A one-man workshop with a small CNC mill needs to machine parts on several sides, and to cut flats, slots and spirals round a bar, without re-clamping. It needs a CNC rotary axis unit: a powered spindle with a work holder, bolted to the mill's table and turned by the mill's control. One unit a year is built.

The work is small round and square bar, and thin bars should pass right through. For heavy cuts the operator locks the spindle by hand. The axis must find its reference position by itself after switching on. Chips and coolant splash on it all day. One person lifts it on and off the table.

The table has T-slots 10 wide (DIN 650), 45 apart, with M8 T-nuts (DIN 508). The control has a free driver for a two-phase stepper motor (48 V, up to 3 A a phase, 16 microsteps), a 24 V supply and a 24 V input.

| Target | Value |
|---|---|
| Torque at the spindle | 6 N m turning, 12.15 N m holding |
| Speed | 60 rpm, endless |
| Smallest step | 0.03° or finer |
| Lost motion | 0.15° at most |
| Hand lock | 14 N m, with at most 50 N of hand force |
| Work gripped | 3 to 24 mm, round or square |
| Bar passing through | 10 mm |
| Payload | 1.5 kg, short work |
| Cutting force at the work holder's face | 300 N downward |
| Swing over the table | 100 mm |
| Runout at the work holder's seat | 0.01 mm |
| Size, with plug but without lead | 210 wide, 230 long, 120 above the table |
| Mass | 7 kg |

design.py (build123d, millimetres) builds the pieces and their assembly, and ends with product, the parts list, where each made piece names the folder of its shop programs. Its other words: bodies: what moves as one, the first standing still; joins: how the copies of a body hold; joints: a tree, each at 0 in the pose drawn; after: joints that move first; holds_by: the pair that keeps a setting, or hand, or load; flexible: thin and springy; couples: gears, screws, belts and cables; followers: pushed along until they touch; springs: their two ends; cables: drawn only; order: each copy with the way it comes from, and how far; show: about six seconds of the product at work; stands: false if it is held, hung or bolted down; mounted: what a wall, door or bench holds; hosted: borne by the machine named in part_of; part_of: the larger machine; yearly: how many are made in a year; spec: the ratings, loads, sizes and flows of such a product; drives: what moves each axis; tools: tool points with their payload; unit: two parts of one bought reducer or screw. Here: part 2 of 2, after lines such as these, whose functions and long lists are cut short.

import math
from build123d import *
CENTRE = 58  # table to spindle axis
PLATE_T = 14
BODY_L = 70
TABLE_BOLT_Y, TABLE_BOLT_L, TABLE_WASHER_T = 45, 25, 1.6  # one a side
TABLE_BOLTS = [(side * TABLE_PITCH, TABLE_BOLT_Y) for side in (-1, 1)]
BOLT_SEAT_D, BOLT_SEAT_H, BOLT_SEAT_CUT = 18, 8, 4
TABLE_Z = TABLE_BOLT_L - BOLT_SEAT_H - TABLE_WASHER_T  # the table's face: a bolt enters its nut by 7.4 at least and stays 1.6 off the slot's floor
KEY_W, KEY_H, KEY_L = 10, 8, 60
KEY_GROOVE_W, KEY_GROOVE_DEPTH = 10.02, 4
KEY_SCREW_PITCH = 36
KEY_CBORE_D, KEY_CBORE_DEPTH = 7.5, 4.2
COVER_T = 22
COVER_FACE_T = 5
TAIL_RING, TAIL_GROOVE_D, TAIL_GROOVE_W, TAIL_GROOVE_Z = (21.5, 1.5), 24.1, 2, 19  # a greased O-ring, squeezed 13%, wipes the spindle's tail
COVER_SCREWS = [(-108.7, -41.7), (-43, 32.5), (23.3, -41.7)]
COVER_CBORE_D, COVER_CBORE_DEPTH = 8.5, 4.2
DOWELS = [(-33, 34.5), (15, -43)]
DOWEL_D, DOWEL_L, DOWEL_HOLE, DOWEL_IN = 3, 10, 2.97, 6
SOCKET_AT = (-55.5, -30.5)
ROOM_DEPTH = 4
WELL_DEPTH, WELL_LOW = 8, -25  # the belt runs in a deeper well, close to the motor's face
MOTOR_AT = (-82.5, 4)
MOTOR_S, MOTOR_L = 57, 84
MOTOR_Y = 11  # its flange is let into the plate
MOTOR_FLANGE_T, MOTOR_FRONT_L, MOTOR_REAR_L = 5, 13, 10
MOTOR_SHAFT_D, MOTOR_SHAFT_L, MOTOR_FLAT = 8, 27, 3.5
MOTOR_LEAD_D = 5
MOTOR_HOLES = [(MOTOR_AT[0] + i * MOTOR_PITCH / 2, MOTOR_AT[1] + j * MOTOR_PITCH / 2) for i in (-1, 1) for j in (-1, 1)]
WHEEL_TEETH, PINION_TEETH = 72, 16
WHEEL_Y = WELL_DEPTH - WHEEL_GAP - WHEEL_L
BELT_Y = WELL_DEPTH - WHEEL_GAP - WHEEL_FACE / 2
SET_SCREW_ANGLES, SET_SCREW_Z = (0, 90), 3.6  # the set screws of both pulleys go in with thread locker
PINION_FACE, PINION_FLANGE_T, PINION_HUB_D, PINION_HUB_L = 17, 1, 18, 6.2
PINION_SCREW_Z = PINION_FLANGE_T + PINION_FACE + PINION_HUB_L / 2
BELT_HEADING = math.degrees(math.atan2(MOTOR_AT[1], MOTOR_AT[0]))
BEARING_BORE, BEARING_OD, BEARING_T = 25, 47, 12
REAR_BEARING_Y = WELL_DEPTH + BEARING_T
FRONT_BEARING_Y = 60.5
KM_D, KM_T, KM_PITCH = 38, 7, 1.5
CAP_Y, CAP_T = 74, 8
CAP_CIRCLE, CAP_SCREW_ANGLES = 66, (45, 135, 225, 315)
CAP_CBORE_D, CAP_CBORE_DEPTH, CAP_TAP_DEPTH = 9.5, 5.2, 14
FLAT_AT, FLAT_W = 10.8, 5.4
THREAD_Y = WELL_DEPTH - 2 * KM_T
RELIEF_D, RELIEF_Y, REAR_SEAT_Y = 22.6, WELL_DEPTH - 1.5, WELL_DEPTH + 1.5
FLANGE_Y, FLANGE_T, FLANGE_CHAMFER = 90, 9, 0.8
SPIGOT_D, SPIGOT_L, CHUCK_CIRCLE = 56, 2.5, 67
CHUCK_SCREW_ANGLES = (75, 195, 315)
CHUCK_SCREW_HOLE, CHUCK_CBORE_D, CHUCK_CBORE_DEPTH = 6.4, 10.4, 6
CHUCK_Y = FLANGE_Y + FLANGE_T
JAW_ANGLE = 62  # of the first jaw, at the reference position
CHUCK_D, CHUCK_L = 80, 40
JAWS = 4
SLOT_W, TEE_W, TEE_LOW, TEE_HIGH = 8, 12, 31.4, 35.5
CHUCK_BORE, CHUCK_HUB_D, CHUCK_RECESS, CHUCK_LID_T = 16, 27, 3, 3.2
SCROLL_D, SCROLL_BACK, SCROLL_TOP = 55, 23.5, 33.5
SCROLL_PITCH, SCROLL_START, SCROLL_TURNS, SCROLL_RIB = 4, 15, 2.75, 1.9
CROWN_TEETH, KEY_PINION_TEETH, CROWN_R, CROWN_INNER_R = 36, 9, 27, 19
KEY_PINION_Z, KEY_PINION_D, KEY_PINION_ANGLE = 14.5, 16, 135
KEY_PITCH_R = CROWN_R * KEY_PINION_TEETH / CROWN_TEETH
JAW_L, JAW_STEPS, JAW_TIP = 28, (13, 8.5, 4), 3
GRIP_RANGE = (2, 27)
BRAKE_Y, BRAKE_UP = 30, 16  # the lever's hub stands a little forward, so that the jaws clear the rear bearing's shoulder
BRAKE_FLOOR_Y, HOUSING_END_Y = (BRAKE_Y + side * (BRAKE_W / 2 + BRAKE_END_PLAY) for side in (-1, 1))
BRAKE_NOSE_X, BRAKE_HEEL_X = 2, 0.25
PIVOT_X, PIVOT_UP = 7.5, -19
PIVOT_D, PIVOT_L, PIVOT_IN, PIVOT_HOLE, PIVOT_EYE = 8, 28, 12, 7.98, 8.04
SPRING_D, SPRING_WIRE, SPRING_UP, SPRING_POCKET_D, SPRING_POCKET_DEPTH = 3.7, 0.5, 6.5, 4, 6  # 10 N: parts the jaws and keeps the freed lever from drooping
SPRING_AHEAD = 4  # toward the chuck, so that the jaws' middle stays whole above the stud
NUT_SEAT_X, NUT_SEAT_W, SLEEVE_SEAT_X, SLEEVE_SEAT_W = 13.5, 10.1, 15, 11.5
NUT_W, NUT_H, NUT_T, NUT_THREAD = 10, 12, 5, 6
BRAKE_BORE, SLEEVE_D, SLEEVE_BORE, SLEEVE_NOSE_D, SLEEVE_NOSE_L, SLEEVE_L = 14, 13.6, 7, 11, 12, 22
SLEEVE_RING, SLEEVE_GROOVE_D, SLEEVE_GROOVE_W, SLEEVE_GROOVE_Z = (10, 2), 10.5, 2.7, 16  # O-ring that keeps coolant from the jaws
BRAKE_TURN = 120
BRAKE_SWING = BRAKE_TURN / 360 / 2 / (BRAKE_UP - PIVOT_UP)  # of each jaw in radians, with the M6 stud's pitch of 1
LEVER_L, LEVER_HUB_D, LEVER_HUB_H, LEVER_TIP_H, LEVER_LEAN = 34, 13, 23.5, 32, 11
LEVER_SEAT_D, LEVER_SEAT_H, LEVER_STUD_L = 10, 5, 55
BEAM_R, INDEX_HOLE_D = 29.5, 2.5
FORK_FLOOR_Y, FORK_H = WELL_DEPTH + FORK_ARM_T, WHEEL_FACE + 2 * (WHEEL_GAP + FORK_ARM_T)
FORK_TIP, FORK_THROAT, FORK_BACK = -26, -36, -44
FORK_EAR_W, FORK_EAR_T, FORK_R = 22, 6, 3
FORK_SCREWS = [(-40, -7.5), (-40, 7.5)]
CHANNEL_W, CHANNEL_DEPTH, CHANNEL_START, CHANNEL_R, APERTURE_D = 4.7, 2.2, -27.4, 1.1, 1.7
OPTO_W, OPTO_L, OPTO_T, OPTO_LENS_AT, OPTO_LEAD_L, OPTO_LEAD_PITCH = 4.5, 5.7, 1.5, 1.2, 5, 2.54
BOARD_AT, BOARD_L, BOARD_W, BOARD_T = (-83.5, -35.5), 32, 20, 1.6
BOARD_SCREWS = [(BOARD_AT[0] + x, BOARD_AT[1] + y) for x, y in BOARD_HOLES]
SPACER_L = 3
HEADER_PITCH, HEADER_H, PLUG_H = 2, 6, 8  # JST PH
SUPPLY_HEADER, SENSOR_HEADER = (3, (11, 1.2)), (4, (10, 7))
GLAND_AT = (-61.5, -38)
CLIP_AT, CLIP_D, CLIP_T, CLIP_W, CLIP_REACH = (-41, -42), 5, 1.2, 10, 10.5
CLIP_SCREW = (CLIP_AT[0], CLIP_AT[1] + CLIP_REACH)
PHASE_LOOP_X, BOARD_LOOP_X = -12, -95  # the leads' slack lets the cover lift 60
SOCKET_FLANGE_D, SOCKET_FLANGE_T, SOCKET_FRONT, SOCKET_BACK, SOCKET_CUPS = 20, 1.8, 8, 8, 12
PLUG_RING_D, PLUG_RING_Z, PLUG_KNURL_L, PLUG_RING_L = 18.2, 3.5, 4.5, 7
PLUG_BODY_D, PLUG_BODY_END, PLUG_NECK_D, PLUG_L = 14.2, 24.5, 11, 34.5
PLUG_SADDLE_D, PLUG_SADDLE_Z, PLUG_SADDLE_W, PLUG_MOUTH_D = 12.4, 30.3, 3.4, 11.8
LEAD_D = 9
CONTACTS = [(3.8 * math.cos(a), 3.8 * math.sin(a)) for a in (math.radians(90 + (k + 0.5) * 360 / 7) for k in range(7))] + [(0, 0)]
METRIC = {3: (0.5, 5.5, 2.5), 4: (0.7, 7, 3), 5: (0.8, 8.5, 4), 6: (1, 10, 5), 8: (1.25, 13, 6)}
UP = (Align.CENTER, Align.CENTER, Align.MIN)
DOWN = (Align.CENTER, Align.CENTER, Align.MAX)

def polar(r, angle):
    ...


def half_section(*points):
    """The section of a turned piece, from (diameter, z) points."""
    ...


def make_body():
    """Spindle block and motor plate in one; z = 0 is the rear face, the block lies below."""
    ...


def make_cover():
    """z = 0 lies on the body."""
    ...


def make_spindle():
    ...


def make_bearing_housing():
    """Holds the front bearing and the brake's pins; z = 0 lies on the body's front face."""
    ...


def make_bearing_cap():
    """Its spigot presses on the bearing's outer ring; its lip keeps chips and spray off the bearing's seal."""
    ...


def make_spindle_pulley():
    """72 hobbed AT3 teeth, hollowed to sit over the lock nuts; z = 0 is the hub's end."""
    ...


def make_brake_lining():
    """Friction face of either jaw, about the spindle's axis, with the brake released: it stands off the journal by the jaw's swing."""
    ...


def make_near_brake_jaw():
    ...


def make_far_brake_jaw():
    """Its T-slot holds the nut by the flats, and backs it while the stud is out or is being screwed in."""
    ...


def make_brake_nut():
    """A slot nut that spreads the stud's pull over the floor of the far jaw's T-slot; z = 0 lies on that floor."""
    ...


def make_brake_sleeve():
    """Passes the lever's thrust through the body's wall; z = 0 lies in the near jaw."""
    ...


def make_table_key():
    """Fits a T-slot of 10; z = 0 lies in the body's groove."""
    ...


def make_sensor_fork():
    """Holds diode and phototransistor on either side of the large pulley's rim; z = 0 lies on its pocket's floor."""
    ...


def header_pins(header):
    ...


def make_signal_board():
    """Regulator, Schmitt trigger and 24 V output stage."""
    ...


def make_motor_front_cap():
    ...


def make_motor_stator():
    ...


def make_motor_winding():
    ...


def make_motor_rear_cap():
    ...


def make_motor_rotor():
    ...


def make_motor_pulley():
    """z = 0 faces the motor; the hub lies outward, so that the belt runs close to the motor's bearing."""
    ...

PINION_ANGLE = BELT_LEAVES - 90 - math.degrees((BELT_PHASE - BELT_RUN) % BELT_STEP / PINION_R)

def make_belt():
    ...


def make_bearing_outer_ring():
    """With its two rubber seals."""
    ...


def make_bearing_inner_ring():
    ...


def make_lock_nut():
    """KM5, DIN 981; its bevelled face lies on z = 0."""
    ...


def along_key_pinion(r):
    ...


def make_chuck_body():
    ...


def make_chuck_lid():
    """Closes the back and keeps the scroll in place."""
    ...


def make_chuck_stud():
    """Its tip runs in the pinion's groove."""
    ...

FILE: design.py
def make_chuck_scroll():
    pitch_z = lambda r, add: KEY_PINION_Z + (KEY_PITCH_R + add) * r / CROWN_R
    turns = [k / 16 for k in range(int(16 * SCROLL_TURNS) + 1)]
    inner, outer = ([polar(SCROLL_START + SCROLL_PITCH * t + side * SCROLL_RIB / 2, 360 * t) for t in turns] for side in (-1, 1))
    with BuildPart(mode=Mode.PRIVATE) as gap:
        for r in (CROWN_INNER_R - 1, CROWN_R + 1):
            with BuildSketch(Plane.YZ.offset(r)):
                Polygon(*[(w * r / CROWN_R, pitch_z(r, add)) for w, add in ((-1.95, -1.5), (1.95, -1.5), (0.8, 1.6), (-0.8, 1.6))], align=None)
        loft()
    with BuildPart() as scroll:
        revolve(half_section((CHUCK_HUB_D + 0.05, SCROLL_BACK), (2 * CROWN_INNER_R, SCROLL_BACK), (2 * CROWN_INNER_R, pitch_z(CROWN_INNER_R, -1)), (2 * CROWN_R, pitch_z(CROWN_R, -1)),
                             (2 * CROWN_R, SCROLL_BACK), (SCROLL_D, SCROLL_BACK), (SCROLL_D, TEE_LOW), (CHUCK_HUB_D + 0.05, TEE_LOW)), Axis.Z)
        with PolarLocations(0, CROWN_TEETH, start_angle=KEY_PINION_ANGLE):
            add(gap.part, mode=Mode.SUBTRACT)
        with BuildSketch(Plane.XY.offset(TEE_LOW)):
            with BuildLine():
                for side in (inner, outer):
                    for k in range(0, len(turns) - 1, 2):
                        ThreePointArc(*side[k:k + 3])
                Line(inner[0], outer[0])
                Line(inner[-1], outer[-1])
            make_face()
        extrude(amount=SCROLL_TOP - TEE_LOW)
    return scroll.part


def make_chuck_pinion():
    """z runs outward from the chuck's axis."""
    tooth = [(-1.6, -0.95), (0, -0.9), (1.15, -0.3), (1.15, 0.3), (0, 0.9), (-1.6, 0.95)]
    star = [Vector(KEY_PITCH_R + add, w).rotate(Axis.Z, 180 + 360 * k / KEY_PINION_TEETH) for k in range(KEY_PINION_TEETH) for add, w in tooth]
    head, groove, end = SPIGOT_D / 2 + 0.2, CHUCK_CIRCLE / 2, CHUCK_D / 2 - 1
    with BuildPart() as pinion:
        for r in (CROWN_INNER_R, CROWN_R):
            with BuildSketch(Plane.XY.offset(r)):
                Polygon(*[p * (r / CROWN_R) for p in star], align=None)
        loft()
        revolve(half_section((0, CHUCK_BORE / 2 + 1.1), (5, CHUCK_BORE / 2 + 1.1), (5, CROWN_R), (9, CROWN_R), (9, head), (KEY_PINION_D, head), (KEY_PINION_D, groove - 1.55), (12.6, groove - 1.55),
                             (12.6, groove + 1.55), (KEY_PINION_D, groove + 1.55), (KEY_PINION_D, end), (0, end)), Axis.Z)
        with Locations((0, 0, end)):
            Box(7, 7, 8, align=DOWN, mode=Mode.SUBTRACT)
    return pinion.part


def make_chuck_jaw(number):
    """Numbered: each jaw's teeth lie a quarter of the scroll's pitch further out."""
    end, step, root = JAW_TIP + JAW_L, JAW_L / len(JAW_STEPS), SCROLL_TOP + 0.1
    stairs = [(JAW_TIP + (k + side) * step, CHUCK_L + high) for k, high in enumerate(JAW_STEPS) for side in (0, 1)]
    teeth = [r for k in range(-2, 5) if JAW_TIP + 4 < (r := SCROLL_START + SCROLL_PITCH * ((number - 1) / JAWS + k + 0.5)) < end - 0.7]
    with BuildSketch(mode=Mode.PRIVATE) as tooth:
        with BuildLine():
            ThreePointArc((0.5, -3), (0.75, 0), (0.5, 3))
            Line((0.5, 3), (-0.85, 3))
            ThreePointArc((-0.85, 3), (-0.6, 0), (-0.85, -3))
            Line((-0.85, -3), (0.5, -3))
        make_face()
    with BuildPart() as jaw:
        with BuildSketch(Plane.XZ):
            Polygon((JAW_TIP, root), (end, root), *reversed(stairs), align=None)
        extrude(amount=SLOT_W / 2 - 0.03, both=True)
        with Locations((JAW_TIP, 0, root)):
            Box(JAW_L, TEE_W - 0.2, TEE_HIGH - 0.03 - root, align=(Align.MIN, Align.CENTER, Align.MIN))
        with BuildSketch():
            Polygon((JAW_TIP, -0.5), (end + 1, -JAW_L - 1.5), (end + 1, JAW_L + 1.5), (JAW_TIP, 0.5), align=None)
        extrude(amount=2 * CHUCK_L, mode=Mode.INTERSECT)
        with BuildSketch(Plane.XY.offset(root)):
            with Locations(*[(r, 0) for r in teeth]):
                add(tooth.sketch)
        extrude(amount=TEE_LOW + 0.05 - root)
    return jaw.part


# Bought: clamping lever; z = 0 presses on the sleeve, the handle points along x
def make_lever_stud():
    with BuildPart() as stud:
        revolve(half_section((0, -LEVER_STUD_L), (4.8, -LEVER_STUD_L), (6, 0.6 - LEVER_STUD_L), (6, 0), (LEVER_SEAT_D, 0), (LEVER_SEAT_D, 13), (4, 13), (4, LEVER_HUB_H - 2),
                             (8.5, LEVER_HUB_H - 2), (8.5, LEVER_HUB_H + 1.7), (6, LEVER_HUB_H + 2.7), (0, LEVER_HUB_H + 2.7)), Axis.Z)
        with BuildSketch(Plane.XY.offset(LEVER_HUB_H + 2.7)):
            RegularPolygon(3 / 2, 6, major_radius=False)
        extrude(amount=-2, mode=Mode.SUBTRACT)
    return stud.part


def make_lever_handle():
    with BuildPart() as handle:
        for x, low, high, width in ((2, 13.5, LEVER_HUB_H - 1.5, 10), (LEVER_L, LEVER_TIP_H - 4.5, LEVER_TIP_H, 7.5)):
            with BuildSketch(Plane.YZ.offset(x)):
                with Locations((0, (low + high) / 2)):
                    RectangleRounded(width, high - low, 1.2)
        loft()
        fillet(handle.faces().sort_by(Axis.X)[-1].edges(), 1)
        revolve(half_section((0, LEVER_SEAT_H), (LEVER_HUB_D, LEVER_SEAT_H), (LEVER_HUB_D, LEVER_HUB_H - 1), (LEVER_HUB_D - 2, LEVER_HUB_H), (0, LEVER_HUB_H)), Axis.Z)
        revolve(half_section((0, 0), (LEVER_SEAT_D + 0.05, 0), (LEVER_SEAT_D + 0.05, 13), (4.1, 13), (4.1, 16), (8.7, 16), (8.7, LEVER_HUB_H), (0, LEVER_HUB_H)), Axis.Z, mode=Mode.SUBTRACT)
    return handle.part


# Bought: connector GX16-8; z = 0 is the cover's face, the plug comes from +z
def make_socket_shell():
    d = SOCKET_FLANGE_D
    with BuildPart() as shell:
        revolve(half_section((13.2, -SOCKET_BACK), (16, -SOCKET_BACK), (16, 0), (d, 0), (d, SOCKET_FLANGE_T - 0.5), (d - 1, SOCKET_FLANGE_T), (16, SOCKET_FLANGE_T), (16, SOCKET_FRONT), (13.2, SOCKET_FRONT)), Axis.Z)
        with Locations((0, 6.6, 0)):  # keyway
            Box(2.2, 1.2, SOCKET_FRONT, align=UP, mode=Mode.SUBTRACT)
    return shell.part


def make_socket_insert():
    with BuildPart() as insert:
        with BuildSketch():
            Circle(13.2 / 2)
            with Locations(*CONTACTS):
                Circle(0.6, mode=Mode.SUBTRACT)
        extrude(amount=-SOCKET_BACK)
    return insert.part


def make_socket_pins():
    with BuildPart() as pins:
        with Locations(*[(x, y, -SOCKET_CUPS) for x, y in CONTACTS]):
            Cylinder(0.6, SOCKET_CUPS + SOCKET_FRONT - 1, align=UP)
    return pins.part


def make_plug_body():
    d, neck, clamp_z, ear = PLUG_BODY_D, PLUG_NECK_D, PLUG_SADDLE_Z, PLUG_SADDLE_D / 2
    low, high = clamp_z - PLUG_SADDLE_W / 2, clamp_z + PLUG_SADDLE_W / 2
    with BuildPart() as body:
        revolve(half_section((11.5, 0), (13, 0), (13, SOCKET_FRONT), (15.6, SOCKET_FRONT), (15.6, SOCKET_FRONT + 1), (d, SOCKET_FRONT + 1), (d, PLUG_BODY_END), (neck, PLUG_BODY_END + 2.5),
                             (neck, low), (PLUG_SADDLE_D, low), (PLUG_SADDLE_D, high), (neck, high), (neck, high + 0.6), (PLUG_MOUTH_D, PLUG_L - 0.6), (PLUG_MOUTH_D - 1, PLUG_L),
                             (LEAD_D + 1, PLUG_L), (LEAD_D + 0.1, PLUG_L - 1), (LEAD_D + 0.1, PLUG_BODY_END), (11.5, PLUG_BODY_END)), Axis.Z)
        with Locations((0, 6.5, 0)):  # key
            Box(1.8, 0.9, SOCKET_FRONT, align=UP)
        with Locations(*[(side * ear, 0, clamp_z) for side in (-1, 1)]):  # the cable clamp's ears and screws
            Cylinder(1.7, 3.6, rotation=(90, 0, 0))
            with Locations((0, 2.3, 0)):
                Cylinder(1.4, 1.6, rotation=(90, 0, 0))
            with Locations((0, 3.1, 0)):
                Box(0.5, 1, 3, mode=Mode.SUBTRACT)
        with Locations((0, 0, PLUG_L)):  # the clamp's saddle is parted from its bed
            Box(2 * d, 0.5, PLUG_L - low + 0.5, align=DOWN, mode=Mode.SUBTRACT)
        with Locations((0, d / 2, PLUG_RING_Z + PLUG_RING_L + 1.6)):  # the shell's screw
            Cylinder(1.1, 0.8, rotation=(90, 0, 0))
            with Locations((0, 0.4, 0)):
                Box(0.35, 0.6, 2.2, mode=Mode.SUBTRACT)
    return body.part


def make_plug_ring():
    d, z, end, rows = PLUG_RING_D, PLUG_RING_Z, PLUG_RING_Z + PLUG_RING_L, 5
    with BuildPart() as ring:
        revolve(half_section((16, z), (d - 0.4, z), (d - 0.4, z + PLUG_KNURL_L + 0.3), (PLUG_BODY_D + 0.8, end), (PLUG_BODY_D + 0.1, end), (PLUG_BODY_D + 0.1, SOCKET_FRONT + 1), (16, SOCKET_FRONT + 1)), Axis.Z)
        with Locations(*[Rot(0, 0, 10 * (k + row / 2)) * Location((d / 2 - 0.2, 0, z + 0.7 + 0.8 * row), (45, 0, 0)) for row in range(rows) for k in range(36)]):  # knurl
            Box(0.4, 0.85, 0.85)
    return ring.part


def make_plug_insert():
    with BuildPart() as insert:
        with BuildSketch():
            Circle(11.5 / 2)
            with Locations(*CONTACTS):
                Circle(0.6, mode=Mode.SUBTRACT)
        extrude(amount=SOCKET_FRONT + 4)
    return insert.part


# Bought: small electric parts
def make_opto():
    """Side-looking infrared diode or phototransistor; the lens looks along +z from the origin, the leads point to -x."""
    with BuildPart() as opto:
        with Locations((OPTO_LENS_AT - OPTO_L / 2, 0, 0)):
            Box(OPTO_L, OPTO_W, OPTO_T, align=DOWN)
        Sphere(0.75)
        with Locations((OPTO_LENS_AT - OPTO_L - OPTO_LEAD_L / 2, 0, -OPTO_T / 2)), GridLocations(0, OPTO_LEAD_PITCH, 1, 2):
            Box(OPTO_LEAD_L, 0.5, 0.4)
    return opto.part


def make_header(count):
    """JST PH socket; z = 0 lies on the board."""
    length = count * HEADER_PITCH
    with BuildPart() as header:
        with Locations((0, -0.55, 0)):
            Box(length + 1.9, 4.5, HEADER_H, align=UP)
        with Locations((0, -0.55, 1.7)):
            Box(length + 0.9, 3.5, HEADER_H, align=UP, mode=Mode.SUBTRACT)
        with Locations((0, 1.5, 1.7)):  # keyway
            Box(length - 2, 1, HEADER_H, align=UP, mode=Mode.SUBTRACT)
        with Locations((0, 0, -3.2)), GridLocations(HEADER_PITCH, 0, count, 1):
            Box(0.5, 0.5, 8, align=UP)
    return header.part


def make_header_plug(count):
    length = count * HEADER_PITCH
    with BuildPart() as plug:
        with Locations((0, -0.55, 1.7)):
            Box(length + 0.85, 3.45, PLUG_H - 1.7, align=UP)
        with Locations((0, 1.3, 1.7)):  # key
            Box(length - 2.1, 0.8, PLUG_H - 1.7, align=UP)
        with Locations((0, -0.55, PLUG_H)):  # rim to pull it by
            Box(length + 1.8, 4.5, 1, align=DOWN)
        with GridLocations(HEADER_PITCH, 0, count, 1):
            Box(0.46, 0.46, 5, align=UP, mode=Mode.SUBTRACT)  # the contacts grip the pins
            with Locations((0, 0, PLUG_H)):
                Box(1.3, 1.3, 2, align=DOWN, mode=Mode.SUBTRACT)
    return plug.part


def make_gland():
    with BuildPart() as gland:
        revolve(half_section((6, -8), (12, -8), (12, 5.5), (16.7, 5.5), (16.7, 16), (15.9, 17.2), (12, 22), (6, 22)), Axis.Z)
        with BuildSketch():
            RegularPolygon(15 / 2, 6, major_radius=False)
            Circle(6 / 2, mode=Mode.SUBTRACT)
        extrude(amount=3.5)
    return gland.part


def make_cable_clip():
    """P-clip; the cable runs along y above x = 0, the screw is at +x."""
    r, end = CLIP_D / 2 + CLIP_T, CLIP_REACH + 5
    with BuildPart() as clip:
        with BuildSketch(Plane.XZ):
            with Locations((0, r)):
                Circle(r)
            Rectangle(end, 2 * CLIP_T, align=(Align.MIN, Align.MIN))
            with Locations((0, r)):
                Circle(CLIP_D / 2, mode=Mode.SUBTRACT)
        extrude(amount=CLIP_W / 2, both=True)
        fillet(clip.edges().filter_by(Axis.Z).group_by(Axis.X)[-1], 4)
        with Locations((CLIP_REACH, 0)):
            Hole(4.4 / 2)
    return clip.part


# Bought: fasteners
def make_cap_screw(d, length):
    pitch, head, key = METRIC[d]
    with BuildPart() as screw:
        revolve(half_section((0, -length), (d - 1.2 * pitch, -length), (d, 0.6 * pitch - length), (d, 0), (head, 0), (head, 0.9 * d), (head - 0.2 * d, d), (0, d)), Axis.Z)
        with BuildSketch(Plane.XY.offset(d)):
            RegularPolygon(key / 2, 6, major_radius=False)
        extrude(amount=-0.55 * d, mode=Mode.SUBTRACT)
    return screw.part


def make_set_screw(d, length):
    with BuildPart() as screw:
        revolve(half_section((0, -length), (0.76 * d, -length), (d, 0.12 * d - length), (d, 0), (0, 0)), Axis.Z)
        with BuildSketch():
            RegularPolygon(d / 4, 6, major_radius=False)
        extrude(amount=-0.4 * length, mode=Mode.SUBTRACT)
    return screw.part


def hexagon(across, height):
    corner = across / math.cos(math.radians(30))
    bevel = 0.4 * (corner - across)
    with BuildPart() as head:
        with BuildSketch():
            RegularPolygon(across / 2, 6, major_radius=False)
        extrude(amount=height)
        revolve(half_section((0, 0), (across - 0.02, 0), (corner + 0.02, bevel), (corner + 0.02, height - bevel), (across - 0.02, height), (0, height)), Axis.Z, mode=Mode.INTERSECT)
    return head.part


def make_nut(d, across, height):
    with BuildPart() as nut:
        add(hexagon(across, height))
        Hole(d / 2)
    return nut.part


def make_ring(bore, outside, height):
    """Washer, spacer or coil spring."""
    with BuildPart() as ring:
        Cylinder(outside / 2, height, align=UP)
        Hole(bore / 2)
    return ring.part


def make_o_ring(bore, cord):
    with BuildPart() as ring:
        Torus((bore + cord) / 2, cord / 2)
    return ring.part


def make_dowel(d, length):
    with BuildPart() as dowel:
        Cylinder(d / 2, length, align=UP)
        chamfer(dowel.edges().filter_by(GeomType.CIRCLE), 0.3)
    return dowel.part


# Places in the product
def point(place, y):
    return [place[0], y, TABLE_Z + CENTRE + place[1]]


def rearward(place, y, turn=0):
    """A piece whose z points to the cover."""
    return Location(point(place, y), (90, 0, turn))


def forward(place, y, turn=0):
    """A piece whose z points to the chuck."""
    return Location(point(place, y), (-90, 0, -turn))


def on_spindle(y):
    return forward(AXIS, y, JAW_ANGLE)


def on_brake(x, side=1):
    """On the brake's axis, with z outward on that side and y up."""
    return Location(Plane(point((x, BRAKE_UP), BRAKE_Y), x_dir=(0, side, 0), z_dir=(side, 0, 0)))


def on_jaw(side):
    """On the spindle's axis, with x outward on that side and y up."""
    return Location(Plane(point(AXIS, BRAKE_Y), x_dir=(side, 0, 0), z_dir=(0, -side, 0)))


def on_board(place, lift=0):
    return rearward((BOARD_AT[0] + place[0], BOARD_AT[1] + place[1]), BOARD_TOP_Y - lift)


AXIS = (0, 0)
M4_WASHER_T = 0.8
SPRING_END_X = BRAKE_NOSE_X + SPRING_POCKET_DEPTH
LEVER_X = SLEEVE_SEAT_X + SLEEVE_L
PINION_Y = BELT_Y + PINION_FACE / 2 + PINION_FLANGE_T
BOARD_TOP_Y = ROOM_DEPTH - SPACER_L - BOARD_T
DIODE_Y, RECEIVER_Y = FORK_FLOOR_Y - CHANNEL_DEPTH, FORK_FLOOR_Y - FORK_H + CHANNEL_DEPTH
MOTOR, PINION, SOCKET, CHUCK = rearward(MOTOR_AT, MOTOR_Y), rearward(MOTOR_AT, PINION_Y, PINION_ANGLE), rearward(SOCKET_AT, -COVER_T), on_spindle(CHUCK_Y)
KEY = Location((0, BODY_L / 2, TABLE_Z + KEY_GROOVE_DEPTH), (180, 0, 90))

if __name__ == "__main__":
    outer_ring, inner_ring, lock_nut, opto = make_bearing_outer_ring(), make_bearing_inner_ring(), make_lock_nut(), make_opto()
    dowel, pivot, brake_lining = make_dowel(DOWEL_D, DOWEL_L), make_dowel(PIVOT_D, PIVOT_L), make_brake_lining()
    cover_screw, key_screw, cap_screw, chuck_screw = make_cap_screw(4, 25), make_cap_screw(4, 10), make_cap_screw(5, 16), make_cap_screw(6, 12)
    motor_screw, motor_washer = make_cap_screw(4, 10), make_ring(4.3, 9, M4_WASHER_T)
    fork_screw, board_screw, spacer = make_cap_screw(3, 12), make_cap_screw(3, 10), make_ring(3.2, 6, SPACER_L)
    table_bolt, table_washer = make_cap_screw(8, TABLE_BOLT_L), make_ring(8.4, 16, TABLE_WASHER_T)
    wheel_set_screw, pinion_set_screw = make_set_screw(5, 10), make_set_screw(4, 5)
    assembly = Compound(children=[
        rearward(AXIS, 0) * make_body(),  # Body-1
        rearward(AXIS, 0) * make_cover(),  # Cover-1
        rearward(AXIS, -TAIL_GROOVE_Z) * make_o_ring(*TAIL_RING),  # Cover O-ring-1
        *[rearward(p, COVER_CBORE_DEPTH - COVER_T) * cover_screw for p in COVER_SCREWS],  # Cover screw
        *[rearward(p, DOWEL_IN) * dowel for p in DOWELS],  # Dowel
        KEY * make_table_key(),  # Table key-1
        *[KEY * Pos(side * KEY_SCREW_PITCH / 2, 0, KEY_H - KEY_CBORE_DEPTH) * key_screw for side in (-1, 1)],  # Key screw
        *[Pos(x, y, TABLE_Z + BOLT_SEAT_H) * table_washer for x, y in TABLE_BOLTS],  # Table washer
        *[Pos(x, y, TABLE_Z + BOLT_SEAT_H + TABLE_WASHER_T) * table_bolt for x, y in TABLE_BOLTS],  # Table bolt
        rearward(AXIS, REAR_BEARING_Y) * outer_ring,  # Bearing outer ring-1
        rearward(AXIS, REAR_BEARING_Y) * inner_ring,  # Bearing inner ring-1
        forward(AXIS, FRONT_BEARING_Y) * outer_ring,  # Bearing outer ring-2
        forward(AXIS, FRONT_BEARING_Y) * inner_ring,  # Bearing inner ring-2
        forward(AXIS, BODY_L) * make_bearing_housing(),  # Bearing housing-1
        forward(AXIS, CAP_Y) * make_bearing_cap(),  # Bearing cap-1
        *[forward(polar(CAP_CIRCLE / 2, a), CAP_Y + CAP_T - CAP_CBORE_DEPTH) * cap_screw for a in CAP_SCREW_ANGLES],  # Cap screw
        on_spindle(0) * make_spindle(),  # Spindle-1
        *[rearward(AXIS, WELL_DEPTH - k * KM_T, 30 * k) * lock_nut for k in range(2)],  # Lock nut
        on_spindle(WHEEL_Y) * make_spindle_pulley(),  # Spindle pulley-1
        *[on_spindle(WHEEL_Y + SET_SCREW_Z) * Rot(0, 0, -a) * Location((FLAT_AT + 10, 0, 0), (0, 90, 0)) * wheel_set_screw for a in SET_SCREW_ANGLES],  # Spindle set screw
        CHUCK * make_chuck_body(),  # Chuck body-1
        CHUCK * make_chuck_lid(),  # Chuck lid-1
        CHUCK * Pos(polar(CHUCK_CIRCLE / 2, KEY_PINION_ANGLE)) * make_chuck_stud(),  # Chuck stud-1
        CHUCK * make_chuck_scroll(),  # Chuck scroll-1
        CHUCK * along_key_pinion(0) * make_chuck_pinion(),  # Chuck pinion-1
        CHUCK * make_chuck_jaw(1),  # First chuck jaw-1
        CHUCK * Rot(0, 0, 90) * make_chuck_jaw(2),  # Second chuck jaw-1
        CHUCK * Rot(0, 0, 180) * make_chuck_jaw(3),  # Third chuck jaw-1
        CHUCK * Rot(0, 0, 270) * make_chuck_jaw(4),  # Fourth chuck jaw-1
        *[on_spindle(FLANGE_Y + CHUCK_CBORE_DEPTH) * Location((*polar(CHUCK_CIRCLE / 2, a), 0), (180, 0, 0)) * chuck_screw for a in CHUCK_SCREW_ANGLES],  # Chuck screw
        MOTOR * make_motor_front_cap(),  # Motor front cap-1
        MOTOR * make_motor_stator(),  # Motor stator-1
        MOTOR * make_motor_winding(),  # Motor winding-1
        MOTOR * make_motor_rear_cap(),  # Motor rear cap-1
        MOTOR * Rot(0, 0, PINION_ANGLE) * make_motor_rotor(),  # Motor rotor-1
        *[rearward(p, WELL_DEPTH) * motor_washer for p in MOTOR_HOLES],  # Motor washer
        *[rearward(p, WELL_DEPTH - M4_WASHER_T) * motor_screw for p in MOTOR_HOLES],  # Motor screw
        PINION * make_motor_pulley(),  # Motor pulley-1
        *[PINION * Rot(0, 0, a) * Location((tip + 5, 0, PINION_SCREW_Z), (0, 90, 0)) * pinion_set_screw for a, tip in zip(SET_SCREW_ANGLES, (MOTOR_FLAT, MOTOR_SHAFT_D / 2))],  # Motor set screw
        rearward(AXIS, BELT_Y, BELT_HEADING) * make_belt(),  # Belt-1
        *[rearward((side * PIVOT_X, PIVOT_UP), HOUSING_END_Y + PIVOT_IN) * pivot for side in (1, -1)],  # Brake pin
        on_jaw(1) * make_near_brake_jaw(),  # Near brake jaw-1
        on_jaw(-1) * make_far_brake_jaw(),  # Far brake jaw-1
        *[on_jaw(side) * brake_lining for side in (1, -1)],  # Brake lining
        on_brake(-NUT_SEAT_X, -1) * make_brake_nut(),  # Brake nut-1
        on_brake(-SPRING_END_X) * Pos(SPRING_AHEAD, SPRING_UP) * make_ring(SPRING_D - 2 * SPRING_WIRE, SPRING_D, 2 * SPRING_END_X),  # Brake spring-1
        on_brake(SLEEVE_SEAT_X) * make_brake_sleeve(),  # Brake sleeve-1
        on_brake(SLEEVE_SEAT_X + SLEEVE_GROOVE_Z + SLEEVE_GROOVE_W / 2) * make_o_ring(*SLEEVE_RING),  # Sleeve O-ring-1
        on_brake(LEVER_X) * make_lever_stud(),  # Lever stud-1
        on_brake(LEVER_X) * Rot(0, 0, 90 + LEVER_LEAN) * make_lever_handle(),  # Lever handle-1
        rearward(AXIS, FORK_FLOOR_Y) * make_sensor_fork(),  # Sensor fork-1
        rearward((-BEAM_R, 0), DIODE_Y) * opto,  # Infrared diode-1
        forward((-BEAM_R, 0), RECEIVER_Y) * opto,  # Phototransistor-1
        *[rearward(p, FORK_FLOOR_Y - FORK_EAR_T) * fork_screw for p in FORK_SCREWS],  # Fork screw
        *[rearward(p, ROOM_DEPTH) * spacer for p in BOARD_SCREWS],  # Spacer
        rearward(BOARD_AT, ROOM_DEPTH - SPACER_L) * make_signal_board(),  # Signal board-1
        *[rearward(p, BOARD_TOP_Y) * board_screw for p in BOARD_SCREWS],  # Board screw
        on_board(SUPPLY_HEADER[1]) * make_header(SUPPLY_HEADER[0]),  # Supply header-1
        on_board(SUPPLY_HEADER[1]) * make_header_plug(SUPPLY_HEADER[0]),  # Supply plug-1
        on_board(SENSOR_HEADER[1]) * make_header(SENSOR_HEADER[0]),  # Sensor header-1
        on_board(SENSOR_HEADER[1]) * make_header_plug(SENSOR_HEADER[0]),  # Sensor plug-1
        forward(GLAND_AT, PLATE_T) * make_gland(),  # Gland-1
        rearward(CLIP_AT, ROOM_DEPTH, 90) * make_cable_clip(),  # Cable clip-1
        rearward(CLIP_SCREW, ROOM_DEPTH - 2 * CLIP_T) * make_cap_screw(4, 8),  # Clip screw-1
        SOCKET * make_socket_shell(),  # Socket shell-1
        SOCKET * make_socket_insert(),  # Socket insert-1
        SOCKET * make_socket_pins(),  # Socket pins-1
        SOCKET * Pos(0, 0, -COVER_FACE_T - 2.5) * make_nut(16, 19, 2.5),  # Socket nut-1
        SOCKET * make_plug_body(),  # Plug body-1
        SOCKET * make_plug_insert(),  # Plug insert-1
        SOCKET * make_plug_ring(),  # Plug ring-1
    ])


def thread(male, d, pitch, start, end):
    return {"male": male, "d": d, "pitch": pitch, "from": list(start), "to": list(end)}


def unit(name, material, finish, grams, *threads):
    return {"bought": name, "material": material, "finish": finish, "grams": grams, **({"threads": list(threads)} if threads else {})}


def lead(d, finish, *stops):
    """A lead through (across, up, y, direction) stops."""
    return {"d": d, "finish": finish, "through": [["frame", point((x, up), y), list(way)] for x, up, y, way in stops]}


STEPPER = "NEMA 23 stepper motor, 57 x 84, D shaft 8 x 27, flange tapped M4, 2.7 N m, 2.7 A"
SCROLL_CHUCK = "four-jaw scroll chuck 80 mm, self-centring by bevel pinion, scroll and jaw racks"
BEARING = "angular contact ball bearing 7005-B-2RS, 25 x 47 x 12, contact seals on both sides, greased for life"
LEVER = "adjustable clamping lever M6 x 55, lever 34 mm, zinc"
GX_SOCKET = "GX aviation connector, 16 mm front-mount panel socket, 8 pins, 125 V, 5 A"
GX_PLUG = "GX aviation plug GX16-8, 8 contacts, 125 V, 5 A"  # a slim pattern; its clamp is opened wide for the lead's two cables
CHUCK_JAWS = ["First chuck jaw", "Second chuck jaw", "Third chuck jaw", "Fourth chuck jaw"]
JAW_WAYS = [[x, 0, z] for x, z in (polar(1, JAW_ANGLE - 90 * k) for k in range(JAWS))]
KEY_WAY = [polar(1, JAW_ANGLE - KEY_PINION_ANGLE)[0], 0, polar(1, JAW_ANGLE - KEY_PINION_ANGLE)[1]]
JAW_TRAVEL = [d / 2 - JAW_TIP for d in GRIP_RANGE]
JAW_SWING = math.degrees(BRAKE_SWING)
KEY_RATIO = KEY_PINION_TEETH / CROWN_TEETH
REAR, FRONT, TO_RIGHT, TO_LEFT, BELOW, ABOVE = [0, -1, 0], [0, 1, 0], [1, 0, 0], [-1, 0, 0], [0, 0, -1], [0, 0, 1]


def copies(name, count):
    return [f"{name}-{k + 1}" for k in range(count)]


def put(names, way, travel):
    return {"put": [names] if isinstance(names, str) else names, "from": way, "travel": travel}


def radial(angle):
    x, z = polar(1, angle)
    return [x, 0, z]


CUPS = [(SOCKET_AT[0] + x, SOCKET_AT[1] + y) for x, y in CONTACTS]
CUP_Y, PLUG_TOP_Y = SOCKET_CUPS - COVER_T, BOARD_TOP_Y - PLUG_H
SUPPLY_PINS, SENSOR_PINS = ([(BOARD_AT[0] + x, BOARD_AT[1] + y) for x, y in header_pins(h)] for h in (SUPPLY_HEADER, SENSOR_HEADER))
OPTO_LEAD_END = OPTO_LENS_AT - BEAM_R - OPTO_L - OPTO_LEAD_L


def phase_lead(finish, cup, side, layer, back):
    """From the gland through the clip, round a loop under the large pulley that lets the cover lift, to a solder cup."""
    (x, up), (clip_x, clip_up), middle, bend = CUPS[cup], CLIP_AT, ROOM_DEPTH - CLIP_T - CLIP_D / 2, 5.8
    level, lane, r = middle - layer, clip_up + side, bend - layer
    return lead(1.5, finish, (GLAND_AT[0] - layer, GLAND_AT[1] + side, 7, REAR), (GLAND_AT[0] + 6.5, GLAND_AT[1] + side - 1.5, level, (1, 0, -0.35)),
                (clip_x - CLIP_W / 2, lane, level, TO_RIGHT), (PHASE_LOOP_X, lane, level, TO_RIGHT), (PHASE_LOOP_X + r, lane, level - r, REAR), (PHASE_LOOP_X, lane, level - 2 * r, TO_LEFT),
                (clip_x + 2, back, CUP_Y + bend - layer - 0.8, TO_LEFT), (x + bend, up, CUP_Y + bend, TO_LEFT), (x, up, CUP_Y, REAR))


def board_lead(finish, pin):
    """From a solder cup, round a loop above the board that lets the cover lift, to the supply plug."""
    (x0, up0), (x1, up1), bend = CUPS[pin], SUPPLY_PINS[pin], 3.5 + 1.2 * pin
    lane, level, top = up1 - 5 - 1.2 * pin, CUP_Y + 4, PLUG_TOP_Y - bend
    r = math.hypot(up1 - lane, top - level) / 2
    return lead(1, finish, (x0, up0, CUP_Y, FRONT), (x0 - 2.8, up0 - 2.8, level, (-1, 0, -1)), (x1 + 2, lane, level, TO_LEFT), (BOARD_LOOP_X, lane, level, TO_LEFT),
                (BOARD_LOOP_X - r, (lane + up1) / 2, (level + top) / 2, (0, top - level, up1 - lane)), (BOARD_LOOP_X, up1, top, TO_RIGHT), (x1 - bend, up1, top, TO_RIGHT), (x1, up1, PLUG_TOP_Y, FRONT))

def sensor_lead(finish, pin, side, lead_y):
    """From a leg of the diode or phototransistor, under the belt in the wire way, along the well's edge to the board's sensor plug."""
    (x, up), leg, far, bend = SENSOR_PINS[pin], side * OPTO_LEAD_PITCH / 2, lead_y < 0, 2.5
    lane, level = FORK_BACK - 1.9 - 0.6 * side, FORK_FLOOR_Y - (2.8 if far else 1.45)
    rise_up, ledge, rise_x = WELL_LOW + 1.1 + 1.1 * far, ROOM_DEPTH - 1.8 + 0.6 * side, BOARD_AT[0] + BOARD_L / 2 + 2.5 - 0.6 * side
    ledge_up = rise_up - bend
    exit_y = lead_y - 0.4 * far
    start = [(OPTO_LEAD_END, leg, lead_y, TO_LEFT), (lane + bend, leg, exit_y, TO_LEFT)]
    if far:
        start += [(lane, leg, exit_y + bend, FRONT), (lane, leg, level - bend, FRONT)]
    return lead(0.8, finish, *start, (lane, leg - bend, level, BELOW), (lane, rise_up + bend, level, BELOW), (lane, rise_up, level - bend, REAR), (lane, rise_up, ledge + bend, REAR),
                (lane - bend, rise_up, ledge, TO_LEFT), (MOTOR_HOLES[2][0], ledge_up, ledge, TO_LEFT), (rise_x + bend, ledge_up, ledge, TO_LEFT), (rise_x, ledge_up, ledge - bend, REAR), (rise_x, ledge_up, PLUG_TOP_Y, REAR),
                ((rise_x + x) / 2, (ledge_up + up) / 2, PLUG_TOP_Y - math.hypot(x - rise_x, up - ledge_up) / 2, (x - rise_x, 0, up - ledge_up)), (x, up, PLUG_TOP_Y, FRONT))


CHUCK_COPIES = ["Chuck body-1", "Chuck lid-1", "Chuck stud-1", "Chuck scroll-1", "Chuck pinion-1", *[f"{jaw}-1" for jaw in CHUCK_JAWS]]

product = {
    "name": "CNC rotary axis unit",
    "yearly": 1,
    "pieces": {
        "Body": {"folder": "body", "material": "aluminium 6061-T6", "finish": "aluminium"},
        "Cover": {"folder": "cover", "material": "PVC", "finish": "#6f777a plastic"},
        "Spindle": {"folder": "spindle", "material": "steel C45", "finish": "steel", "threads": [thread(True, BEARING_BORE, KM_PITCH, (0, 0, THREAD_Y), (0, 0, RELIEF_Y))]},
        "Bearing housing": {"folder": "bearing_housing", "material": "steel C45", "finish": "steel"},
        "Bearing cap": {"folder": "bearing_cap", "material": "steel C45", "finish": "steel"},
        "Spindle pulley": {"folder": "spindle_pulley", "material": "aluminium 6061-T6", "finish": "aluminium"},
        "Near brake jaw": {"folder": "near_brake_jaw", "material": "aluminium 6061-T6", "finish": "aluminium"},
        "Far brake jaw": {"folder": "far_brake_jaw", "material": "aluminium 6061-T6", "finish": "aluminium"},
        "Brake lining": {"folder": "brake_lining", "material": "phenolic laminate", "finish": "#7a4a26 plastic"},
        "Brake nut": {"folder": "brake_nut", "material": "steel C45", "finish": "steel", "threads": [thread(False, NUT_THREAD, 1, (0, 0, 0), (0, 0, NUT_T))]},
        "Brake sleeve": {"folder": "brake_sleeve", "material": "brass C360", "finish": "brass"},
        "Table key": {"folder": "table_key", "material": "steel C45", "finish": "steel"},
        "Sensor fork": {"folder": "sensor_fork", "material": "PVC", "finish": "#6f777a plastic"},
        "Signal board": {"folder": "signal_board", "material": "FR4", "finish": "green plastic"},
        "Motor front cap": unit(STEPPER, "die-cast aluminium", "aluminium", 110,
                                *[thread(False, 4, 0.7, (x - MOTOR_AT[0], y - MOTOR_AT[1], 0), (x - MOTOR_AT[0], y - MOTOR_AT[1], -MOTOR_FLANGE_T)) for x, y in MOTOR_HOLES]),
        "Motor stator": unit(STEPPER, "laminated steel", "black paint", 500),
        "Motor winding": unit(STEPPER, "copper", "copper", 110),
        "Motor rear cap": unit(STEPPER, "die-cast aluminium", "aluminium", 80),
        "Motor rotor": unit(STEPPER, "steel and magnet", "ground steel", 400),
        "Motor pulley": unit("timing pulley AT3, 16 teeth, 16 mm belt, bore 8", "steel C45", "steel", 22,
                             *[thread(False, 4, 0.7, (*polar(MOTOR_SHAFT_D / 2, a), PINION_SCREW_Z), (*polar(PINION_HUB_D / 2, a), PINION_SCREW_Z)) for a in SET_SCREW_ANGLES]),
        "Belt": {**unit("timing belt AT3, reinforced polyurethane with steel cords, 16 wide, endless, 306 long, 102 teeth", "TPU", "dark red plastic", 12), "flexible": True},
        "Bearing outer ring": unit(BEARING, "bearing steel 100Cr6", "ground steel", 38),
        "Bearing inner ring": unit(BEARING, "bearing steel 100Cr6 ring and balls, polyamide cage", "ground steel", 36),
        "Lock nut": unit("slotted lock nut KM5, DIN 981, M25 x 1.5", "steel", "steel", 28, thread(False, BEARING_BORE, KM_PITCH, (0, 0, 0), (0, 0, KM_T))),
        "Chuck body": unit(SCROLL_CHUCK, "steel", "steel", 920, *[thread(False, 6, 1, (*polar(CHUCK_CIRCLE / 2, a), 0), (*polar(CHUCK_CIRCLE / 2, a), 12)) for a in CHUCK_SCREW_ANGLES]),
        "Chuck lid": unit(SCROLL_CHUCK, "cast iron", "steel", 100),
        "Chuck stud": unit(SCROLL_CHUCK, "steel", "blackened steel", 0.6),
        "Chuck scroll": unit(SCROLL_CHUCK, "hardened steel", "ground steel", 145),
        "Chuck pinion": unit(SCROLL_CHUCK, "hardened steel", "blackened steel", 20),
        **{jaw: unit(SCROLL_CHUCK, "hardened steel", "ground steel", 26) for jaw in CHUCK_JAWS},
        "Lever stud": unit(LEVER, "steel", "zinc steel", 22, thread(True, 6, 1, (0, 0, 0), (0, 0, -LEVER_STUD_L))),
        "Lever handle": unit(LEVER, "zinc die casting", "black powder coat", 26),
        "Socket shell": unit(GX_SOCKET, "zinc alloy, nickel plated", "nickel", 9, thread(True, 16, 1, (0, 0, SOCKET_FLANGE_T), (0, 0, SOCKET_FRONT)), thread(True, 16, 1, (0, 0, 0), (0, 0, -SOCKET_BACK))),
        "Socket insert": unit(GX_SOCKET, "phenolic", "black plastic", 1.4),
        "Socket pins": unit(GX_SOCKET, "brass, silver plated", "brass", 1.4),
        "Socket nut": unit("hex lock nut M16x1, 19 across flats, 2.5 high", "brass, nickel plated", "nickel", 2.3, thread(False, 16, 1, (0, 0, 0), (0, 0, 2.5))),
        "Plug body": unit(GX_PLUG, "zinc alloy, nickel plated", "nickel", 14),
        "Plug insert": unit(GX_PLUG, "phenolic with brass contacts", "black plastic", 2.7),
        "Plug ring": unit(GX_PLUG, "zinc alloy, nickel plated", "nickel", 3.5, thread(False, 16, 1, (0, 0, PLUG_RING_Z), (0, 0, SOCKET_FRONT))),
        "Infrared diode": unit("side-looking infrared LED IR928-6C, 940 nm, 1.2 V 20 mA", "epoxy", "clear", 0.1),
        "Phototransistor": unit("side-looking phototransistor PT928-6B, 30 V", "epoxy", "black plastic", 0.1),
        "Supply header": unit("JST PH header B3B-PH-K, 3 pins, 2 A", "PA66", "white plastic", 0.2),
        "Supply plug": unit("JST PH plug PHR-3, 3 contacts, 2 A", "PA66", "white plastic", 0.2),
        "Sensor header": unit("JST PH header B4B-PH-K, 4 pins, 2 A", "PA66", "white plastic", 0.2),
        "Sensor plug": unit("JST PH plug PHR-4, 4 contacts, 2 A", "PA66", "white plastic", 0.2),
        "Gland": {"bought": "GLAND M12", "finish": "black plastic"},
        "Cable clip": {**unit("nylon P-clip 5 mm, 10 wide, M4, black", "pa6", "black plastic", 0.6), "flexible": True},
        "Spacer": unit("round spacer M3 x 3, bore 3.2, outside 6, nylon", "pa6", "natural white nylon", 0.07),
        "Cover screw": {"bought": "ISO4762 M4x25", "finish": "zinc steel"},
        "Key screw": {"bought": "ISO4762 M4x10"},
        "Cap screw": {"bought": "ISO4762 M5x16"},
        "Chuck screw": {"bought": "ISO4762 M6x12", "finish": "zinc steel"},
        "Motor screw": {"bought": "ISO4762 M4x10"},
        "Motor washer": {"bought": "ISO7089 M4"},
        "Fork screw": {"bought": "ISO4762 M3x12"},
        "Board screw": {"bought": "ISO4762 M3x10"},
        "Clip screw": {"bought": "ISO4762 M4x8"},
        "Spindle set screw": {"bought": "ISO4026 M5x10"},
        "Motor set screw": {"bought": "ISO4026 M4x5"},
        "Brake spring": unit("compression spring 0.5 x 3.7 x 23, 14.5 coils", "stainless spring steel 301", "stainless steel", 0.22),
        "Brake pin": unit("hardened dowel pin 8 m6 x 28, steel, ISO 8734", "hardened steel", "ground steel", 11),
        "Sleeve O-ring": {"bought": "ORING 10x2", "material": "rubber NBR"},
        "Cover O-ring": {"bought": "ORING 21.5x1.5", "material": "rubber NBR"},
        "Dowel": {"bought": "ISO2338 3x10"},
        "Table bolt": {"bought": "ISO4762 M8x25", "hosted": True},  # into the T-nuts of the mill's table
        "Table washer": {"bought": "ISO7089 M8"},
    },
    "bodies": {
        "frame": ["Body-1"],
        "spindle": ["Spindle-1", *copies("Bearing inner ring", 2), *copies("Lock nut", 2), "Spindle pulley-1", *copies("Spindle set screw", 2), "Chuck body-1", "Chuck lid-1", "Chuck stud-1", *copies("Chuck screw", 3)],
        "rotor": ["Motor rotor-1", "Motor pulley-1", *copies("Motor set screw", 2)],
        "near jaw": ["Near brake jaw-1", "Brake lining-1", "Brake sleeve-1", "Sleeve O-ring-1"],
        "far jaw": ["Far brake jaw-1", "Brake lining-2", "Brake nut-1"],
        "lever": ["Lever stud-1", "Lever handle-1"],
        "key pinion": ["Chuck pinion-1"],
        "scroll": ["Chuck scroll-1"],
        **{f"jaw {k + 1}": [f"{jaw}-1"] for k, jaw in enumerate(CHUCK_JAWS)},
    },
    "joins": [
        ["Bearing outer ring-1", "Body-1", "press"], ["Bearing outer ring-2", "Bearing housing-1", "press"],
        *[[name, "Bearing housing-1", "press"] for name in copies("Brake pin", 2)],
        *[[name, "Body-1", "press"] for name in copies("Dowel", 2)],
        ["Infrared diode-1", "Sensor fork-1", "glue"], ["Phototransistor-1", "Sensor fork-1", "glue"],
        ["Brake lining-1", "Near brake jaw-1", "glue"], ["Brake lining-2", "Far brake jaw-1", "glue"],
        ["Supply header-1", "Signal board-1", "solder"], ["Sensor header-1", "Signal board-1", "solder"],
        ["Socket insert-1", "Socket shell-1", "press"],  # as sold
        ["Supply plug-1", "Supply header-1", "press"], ["Sensor plug-1", "Sensor header-1", "press"],  # friction locks that pull off by hand
    ],
    "joints": [
        {"name": "A", "type": "hinge", "on": "frame", "moves": "spindle", "at": point(AXIS, BODY_L / 2), "axis": FRONT},
        {"name": "motor", "type": "hinge", "on": "frame", "moves": "rotor", "at": point(MOTOR_AT, MOTOR_Y), "axis": FRONT},
        # The stud floats, so both jaws press alike. A third of a turn takes up their play; a little more tightens them as stud, jaws and linings give
        # (45 N at the lever: 1.3 kN in the stud, 16 N m at the spindle with a dry friction of 0.25). Turned back, the lever meets no stop and screws out
        {"name": "far jaw", "type": "hinge", "on": "frame", "moves": "far jaw", "at": point((-PIVOT_X, PIVOT_UP), BRAKE_Y), "axis": FRONT, "range": [-JAW_SWING, JAW_SWING]},
        {"name": "brake", "type": "screw", "pitch": 1, "on": "far jaw", "moves": "lever", "at": point((LEVER_X, BRAKE_UP), BRAKE_Y), "axis": TO_LEFT, "range": [0, BRAKE_TURN],
         "after": {"far jaw": JAW_SWING}, "holds_by": ["Lever stud-1", "Brake nut-1"]},
        {"name": "near jaw", "type": "hinge", "on": "frame", "moves": "near jaw", "at": point((PIVOT_X, PIVOT_UP), BRAKE_Y), "axis": REAR, "range": [-JAW_SWING, JAW_SWING]},
        {"name": "chuck key", "type": "hinge", "on": "spindle", "moves": "key pinion", "at": point(polar(CHUCK_CIRCLE / 2, JAW_ANGLE - KEY_PINION_ANGLE), CHUCK_Y + KEY_PINION_Z), "axis": KEY_WAY,
         "range": [s / SCROLL_PITCH * 360 / KEY_RATIO for s in JAW_TRAVEL]},
        {"name": "scroll", "type": "hinge", "on": "spindle", "moves": "scroll", "at": point(AXIS, CHUCK_Y + TEE_LOW), "axis": FRONT},
        *[{"name": f"jaw {k + 1}", "type": "slide", "on": "spindle", "moves": f"jaw {k + 1}", "at": point(AXIS, CHUCK_Y + TEE_HIGH), "axis": JAW_WAYS[k], "range": JAW_TRAVEL} for k in range(JAWS)],
    ],
    "couples": [
        {"follows": "motor", "drive": "A", "ratio": WHEEL_TEETH / PINION_TEETH, "between": ["Motor pulley-1", "Spindle pulley-1"], "belt": "Belt-1"},
        {"follows": "scroll", "drive": "chuck key", "ratio": -KEY_RATIO, "between": ["Chuck scroll-1", "Chuck pinion-1"], "unit": True},
        *[{"follows": f"jaw {k + 1}", "drive": "scroll", "ratio": -SCROLL_PITCH / 360, "between": [f"{jaw}-1", "Chuck scroll-1"], "unit": True} for k, jaw in enumerate(CHUCK_JAWS)],
    ],
    "followers": [{"joint": "near jaw", "between": ["Brake sleeve-1", "Lever stud-1"], "toward": -1}],
    "springs": [{"copy": "Brake spring-1", "from": ["far jaw", point((-SPRING_END_X, BRAKE_UP + SPRING_UP), BRAKE_Y + SPRING_AHEAD)], "to": ["near jaw", point((SPRING_END_X, BRAKE_UP + SPRING_UP), BRAKE_Y + SPRING_AHEAD)]}],
    # The belt is set to 180 N a strand, 12 from the motor's face: 83 MPa in the shaft and 430 N on its front bearing, which then lasts over 20,000 h at full speed.
    "drives": [{"joint": "A", "by": ["Motor stator-1", "Motor rotor-1"], "rated": 6, "peak": 12.15, "speed": 360}],
    "tools": [{"on": "Chuck body-1", "at": point(AXIS, CHUCK_Y + CHUCK_L + JAW_STEPS[0]), "payload_kg": 1.5}],
    # Rails, all from the mill's cabinet through the GX16 (5 A a contact); they are fused there, and the mill's stop button cuts the driver's supply.
    #   Phases A and B: chopper driver, 48 V, 2.7 A a phase; contacts 4 to 7, the motor cable's four cores of 0.5 mm2, to the stepper.
    #   24 V, 30 mA: contacts 1 (plus) and 2 (ground), to the board's J1. Contact 3 returns the 0/24 V reference signal to the controller's input; contact 8 is spare.
    #   5 V, 12 mA: the board's regulator, through J2 to the infrared diode (pins 1, 4).
    #   The light barrier's wires are bedded in their groove under the belt with silicone
    #   The brake is worked by hand and has no switch. The lead's two shields are earthed at the cabinet.
    "cables": [
        lead(LEAD_D, "black rubber", (*SOCKET_AT, -COVER_T - PLUG_BODY_END - 1, REAR), (*SOCKET_AT, -COVER_T - PLUG_L, REAR), (-61.5, -35, -77, (-0.45, -0.82, -0.35)), (-84, LEAD_D / 2 - CENTRE, -122, (-0.35, -0.94, 0))),
        lead(MOTOR_LEAD_D, "black rubber", (MOTOR_AT[0], MOTOR_AT[1] - MOTOR_S / 2 + 1, MOTOR_Y + MOTOR_L - MOTOR_REAR_L / 2, BELOW), (-75, -42, 73, (0.42, -0.9, 0)), (*GLAND_AT, PLATE_T + 22, REAR), (*GLAND_AT, 7, REAR)),
        phase_lead("red plastic", 6, 0.8, 0.8, -28.8), phase_lead("blue plastic", 5, 0.8, -0.8, -31.2), phase_lead("green plastic", 4, -0.8, 0.8, -33.6), phase_lead("black plastic", 3, -0.8, -0.8, -36),
        board_lead("brown plastic", 0), board_lead("blue plastic", 1), board_lead("white plastic", 2),
        sensor_lead("red plastic", 0, 1, DIODE_Y + OPTO_T / 2), sensor_lead("black plastic", 1, -1, DIODE_Y + OPTO_T / 2),
        sensor_lead("yellow plastic", 2, 1, RECEIVER_Y - OPTO_T / 2), sensor_lead("black plastic", 3, -1, RECEIVER_Y - OPTO_T / 2),
    ],
    "order": [
        {"put": ["Body-1"]},
        put("Table key-1", BELOW, 10), put(copies("Key screw", 2), BELOW, 20),  # the key is held against one flank of its groove while the screws are done up
        put(copies("Dowel", 2), REAR, 15),
        put(["Bearing outer ring-1", "Bearing inner ring-1"], REAR, 25),  # both bearings are pressed in by their outer rings
        {"group": "far jaw", "steps": [{"put": ["Far brake jaw-1"]}, put("Brake lining-2", TO_RIGHT, 10), put("Brake nut-1", ABOVE, 18)]},
        {"group": "near jaw", "steps": [{"put": ["Near brake jaw-1"]}, put("Brake lining-1", TO_LEFT, 10)]},
        {"group": "jaws", "steps": [{"put": ["@far jaw"]}, put("Brake spring-1", TO_RIGHT, 8), put("@near jaw", TO_RIGHT, 10)]},
        {"group": "front bearing", "steps": [{"put": ["Bearing housing-1"]}, put(copies("Brake pin", 2), REAR, 15), put(["Bearing outer ring-2", "Bearing inner ring-2"], FRONT, 20), put("@jaws", REAR, 20)]},
        put("@front bearing", FRONT, 55), put("Bearing cap-1", FRONT, 10), put(copies("Cap screw", 4), FRONT, 25),
        {"group": "spindle", "steps": [{"put": ["Spindle-1"]}, put(CHUCK_COPIES, FRONT, 10), put(copies("Chuck screw", 3), REAR, 25)]},
        put("@spindle", FRONT, 110), put("Lock nut-1", REAR, 35), put("Lock nut-2", REAR, 30),
        {"group": "light barrier", "steps": [{"put": ["Sensor fork-1"]}, put("Infrared diode-1", FRONT, 5), put("Phototransistor-1", REAR, 5)]},
        put(["Spindle pulley-1", "@light barrier"], REAR, 35),  # the fork straddles the pulley's rim
        *[put(name, radial(JAW_ANGLE + a), 15) for name, a in zip(copies("Spindle set screw", 2), SET_SCREW_ANGLES)],
        put(copies("Fork screw", 2), REAR, 35),
        *[step for k, (x, _) in enumerate(TABLE_BOLTS, 1) for step in (
            {"group": f"table clamp {k}", "steps": [{"put": [f"Table bolt-{k}"]}, put(f"Table washer-{k}", BELOW, 30)]},
            put(f"@table clamp {k}", TO_RIGHT if x > 0 else TO_LEFT, 20))],
        put("Gland-1", FRONT, 15), put(copies("Spacer", 2), REAR, 10),
        {"group": "board", "steps": [{"put": ["Signal board-1"]}, put(["Supply header-1", "Sensor header-1"], REAR, 6)]},
        put("@board", REAR, 15), put(copies("Board screw", 2), REAR, 15), put("Sensor plug-1", REAR, 10),
        put(["Motor front cap-1", "Motor stator-1", "Motor winding-1", "Motor rear cap-1", "Motor rotor-1"], FRONT, 35),
        put(copies("Motor washer", 4), REAR, 15), put(copies("Motor screw", 4), REAR, 25),
        {"group": "belt", "steps": [{"put": ["Motor pulley-1"]}, put("Belt-1", TO_LEFT, 10)]},  # the slack belt is hung between the small pulley's flange and hub
        put("@belt", REAR, 30),  # both go on together with the motor slid in; a wedge between block and motor then tightens the belt, and the screws are done up
        *[put(name, radial(PINION_ANGLE + a), 8) for name, a in zip(copies("Motor set screw", 2), SET_SCREW_ANGLES)],
        put("Cable clip-1", REAR, 10), put("Clip screw-1", REAR, 15), put("Supply plug-1", REAR, 10),
        {"group": "cover", "steps": [{"put": ["Cover-1"]}, put("Cover O-ring-1", REAR, 5), put(["Socket shell-1", "Socket insert-1", "Socket pins-1"], REAR, 15), put("Socket nut-1", FRONT, 25)]},
        put("@cover", REAR, 25), put(copies("Cover screw", 3), REAR, 30),
        {"group": "sleeve", "steps": [{"put": ["Brake sleeve-1"]}, put("Sleeve O-ring-1", TO_RIGHT, 8)]},
        put("@sleeve", TO_RIGHT, 35), put(["Lever stud-1", "Lever handle-1"], TO_RIGHT, 70),
        put(["Plug body-1", "Plug insert-1", "Plug ring-1"], REAR, 15),
    ],
    "show": [{"move": {"chuck key": 2880}, "seconds": 1.2}, {"move": {"chuck key": 1800}, "seconds": 0.6}, {"move": {"A": 360}, "seconds": 2}, {"move": {"A": 270}, "seconds": 0.7},
             {"move": {"far jaw": JAW_SWING, "brake": BRAKE_TURN}, "seconds": 0.8}, {"move": {"far jaw": 0, "brake": 0}, "seconds": 0.7}, {"move": {"A": 180}, "seconds": 0.7}],
    "stands": False,
    "mounted": ["Body-1"],
    "part_of": "CNC milling machine",
    "spec": {
        "grams": 6000,
        "volts": 48,
        "loads": [{"joint": "A", "newton_metres": 12.15}, {"on": "Chuck body-1", "newtons": 300, "way": BELOW, "at": point(AXIS, CHUCK_Y + CHUCK_L)}],
        "mates": [["Spindle-1", "PCD 67"]],
    },
}
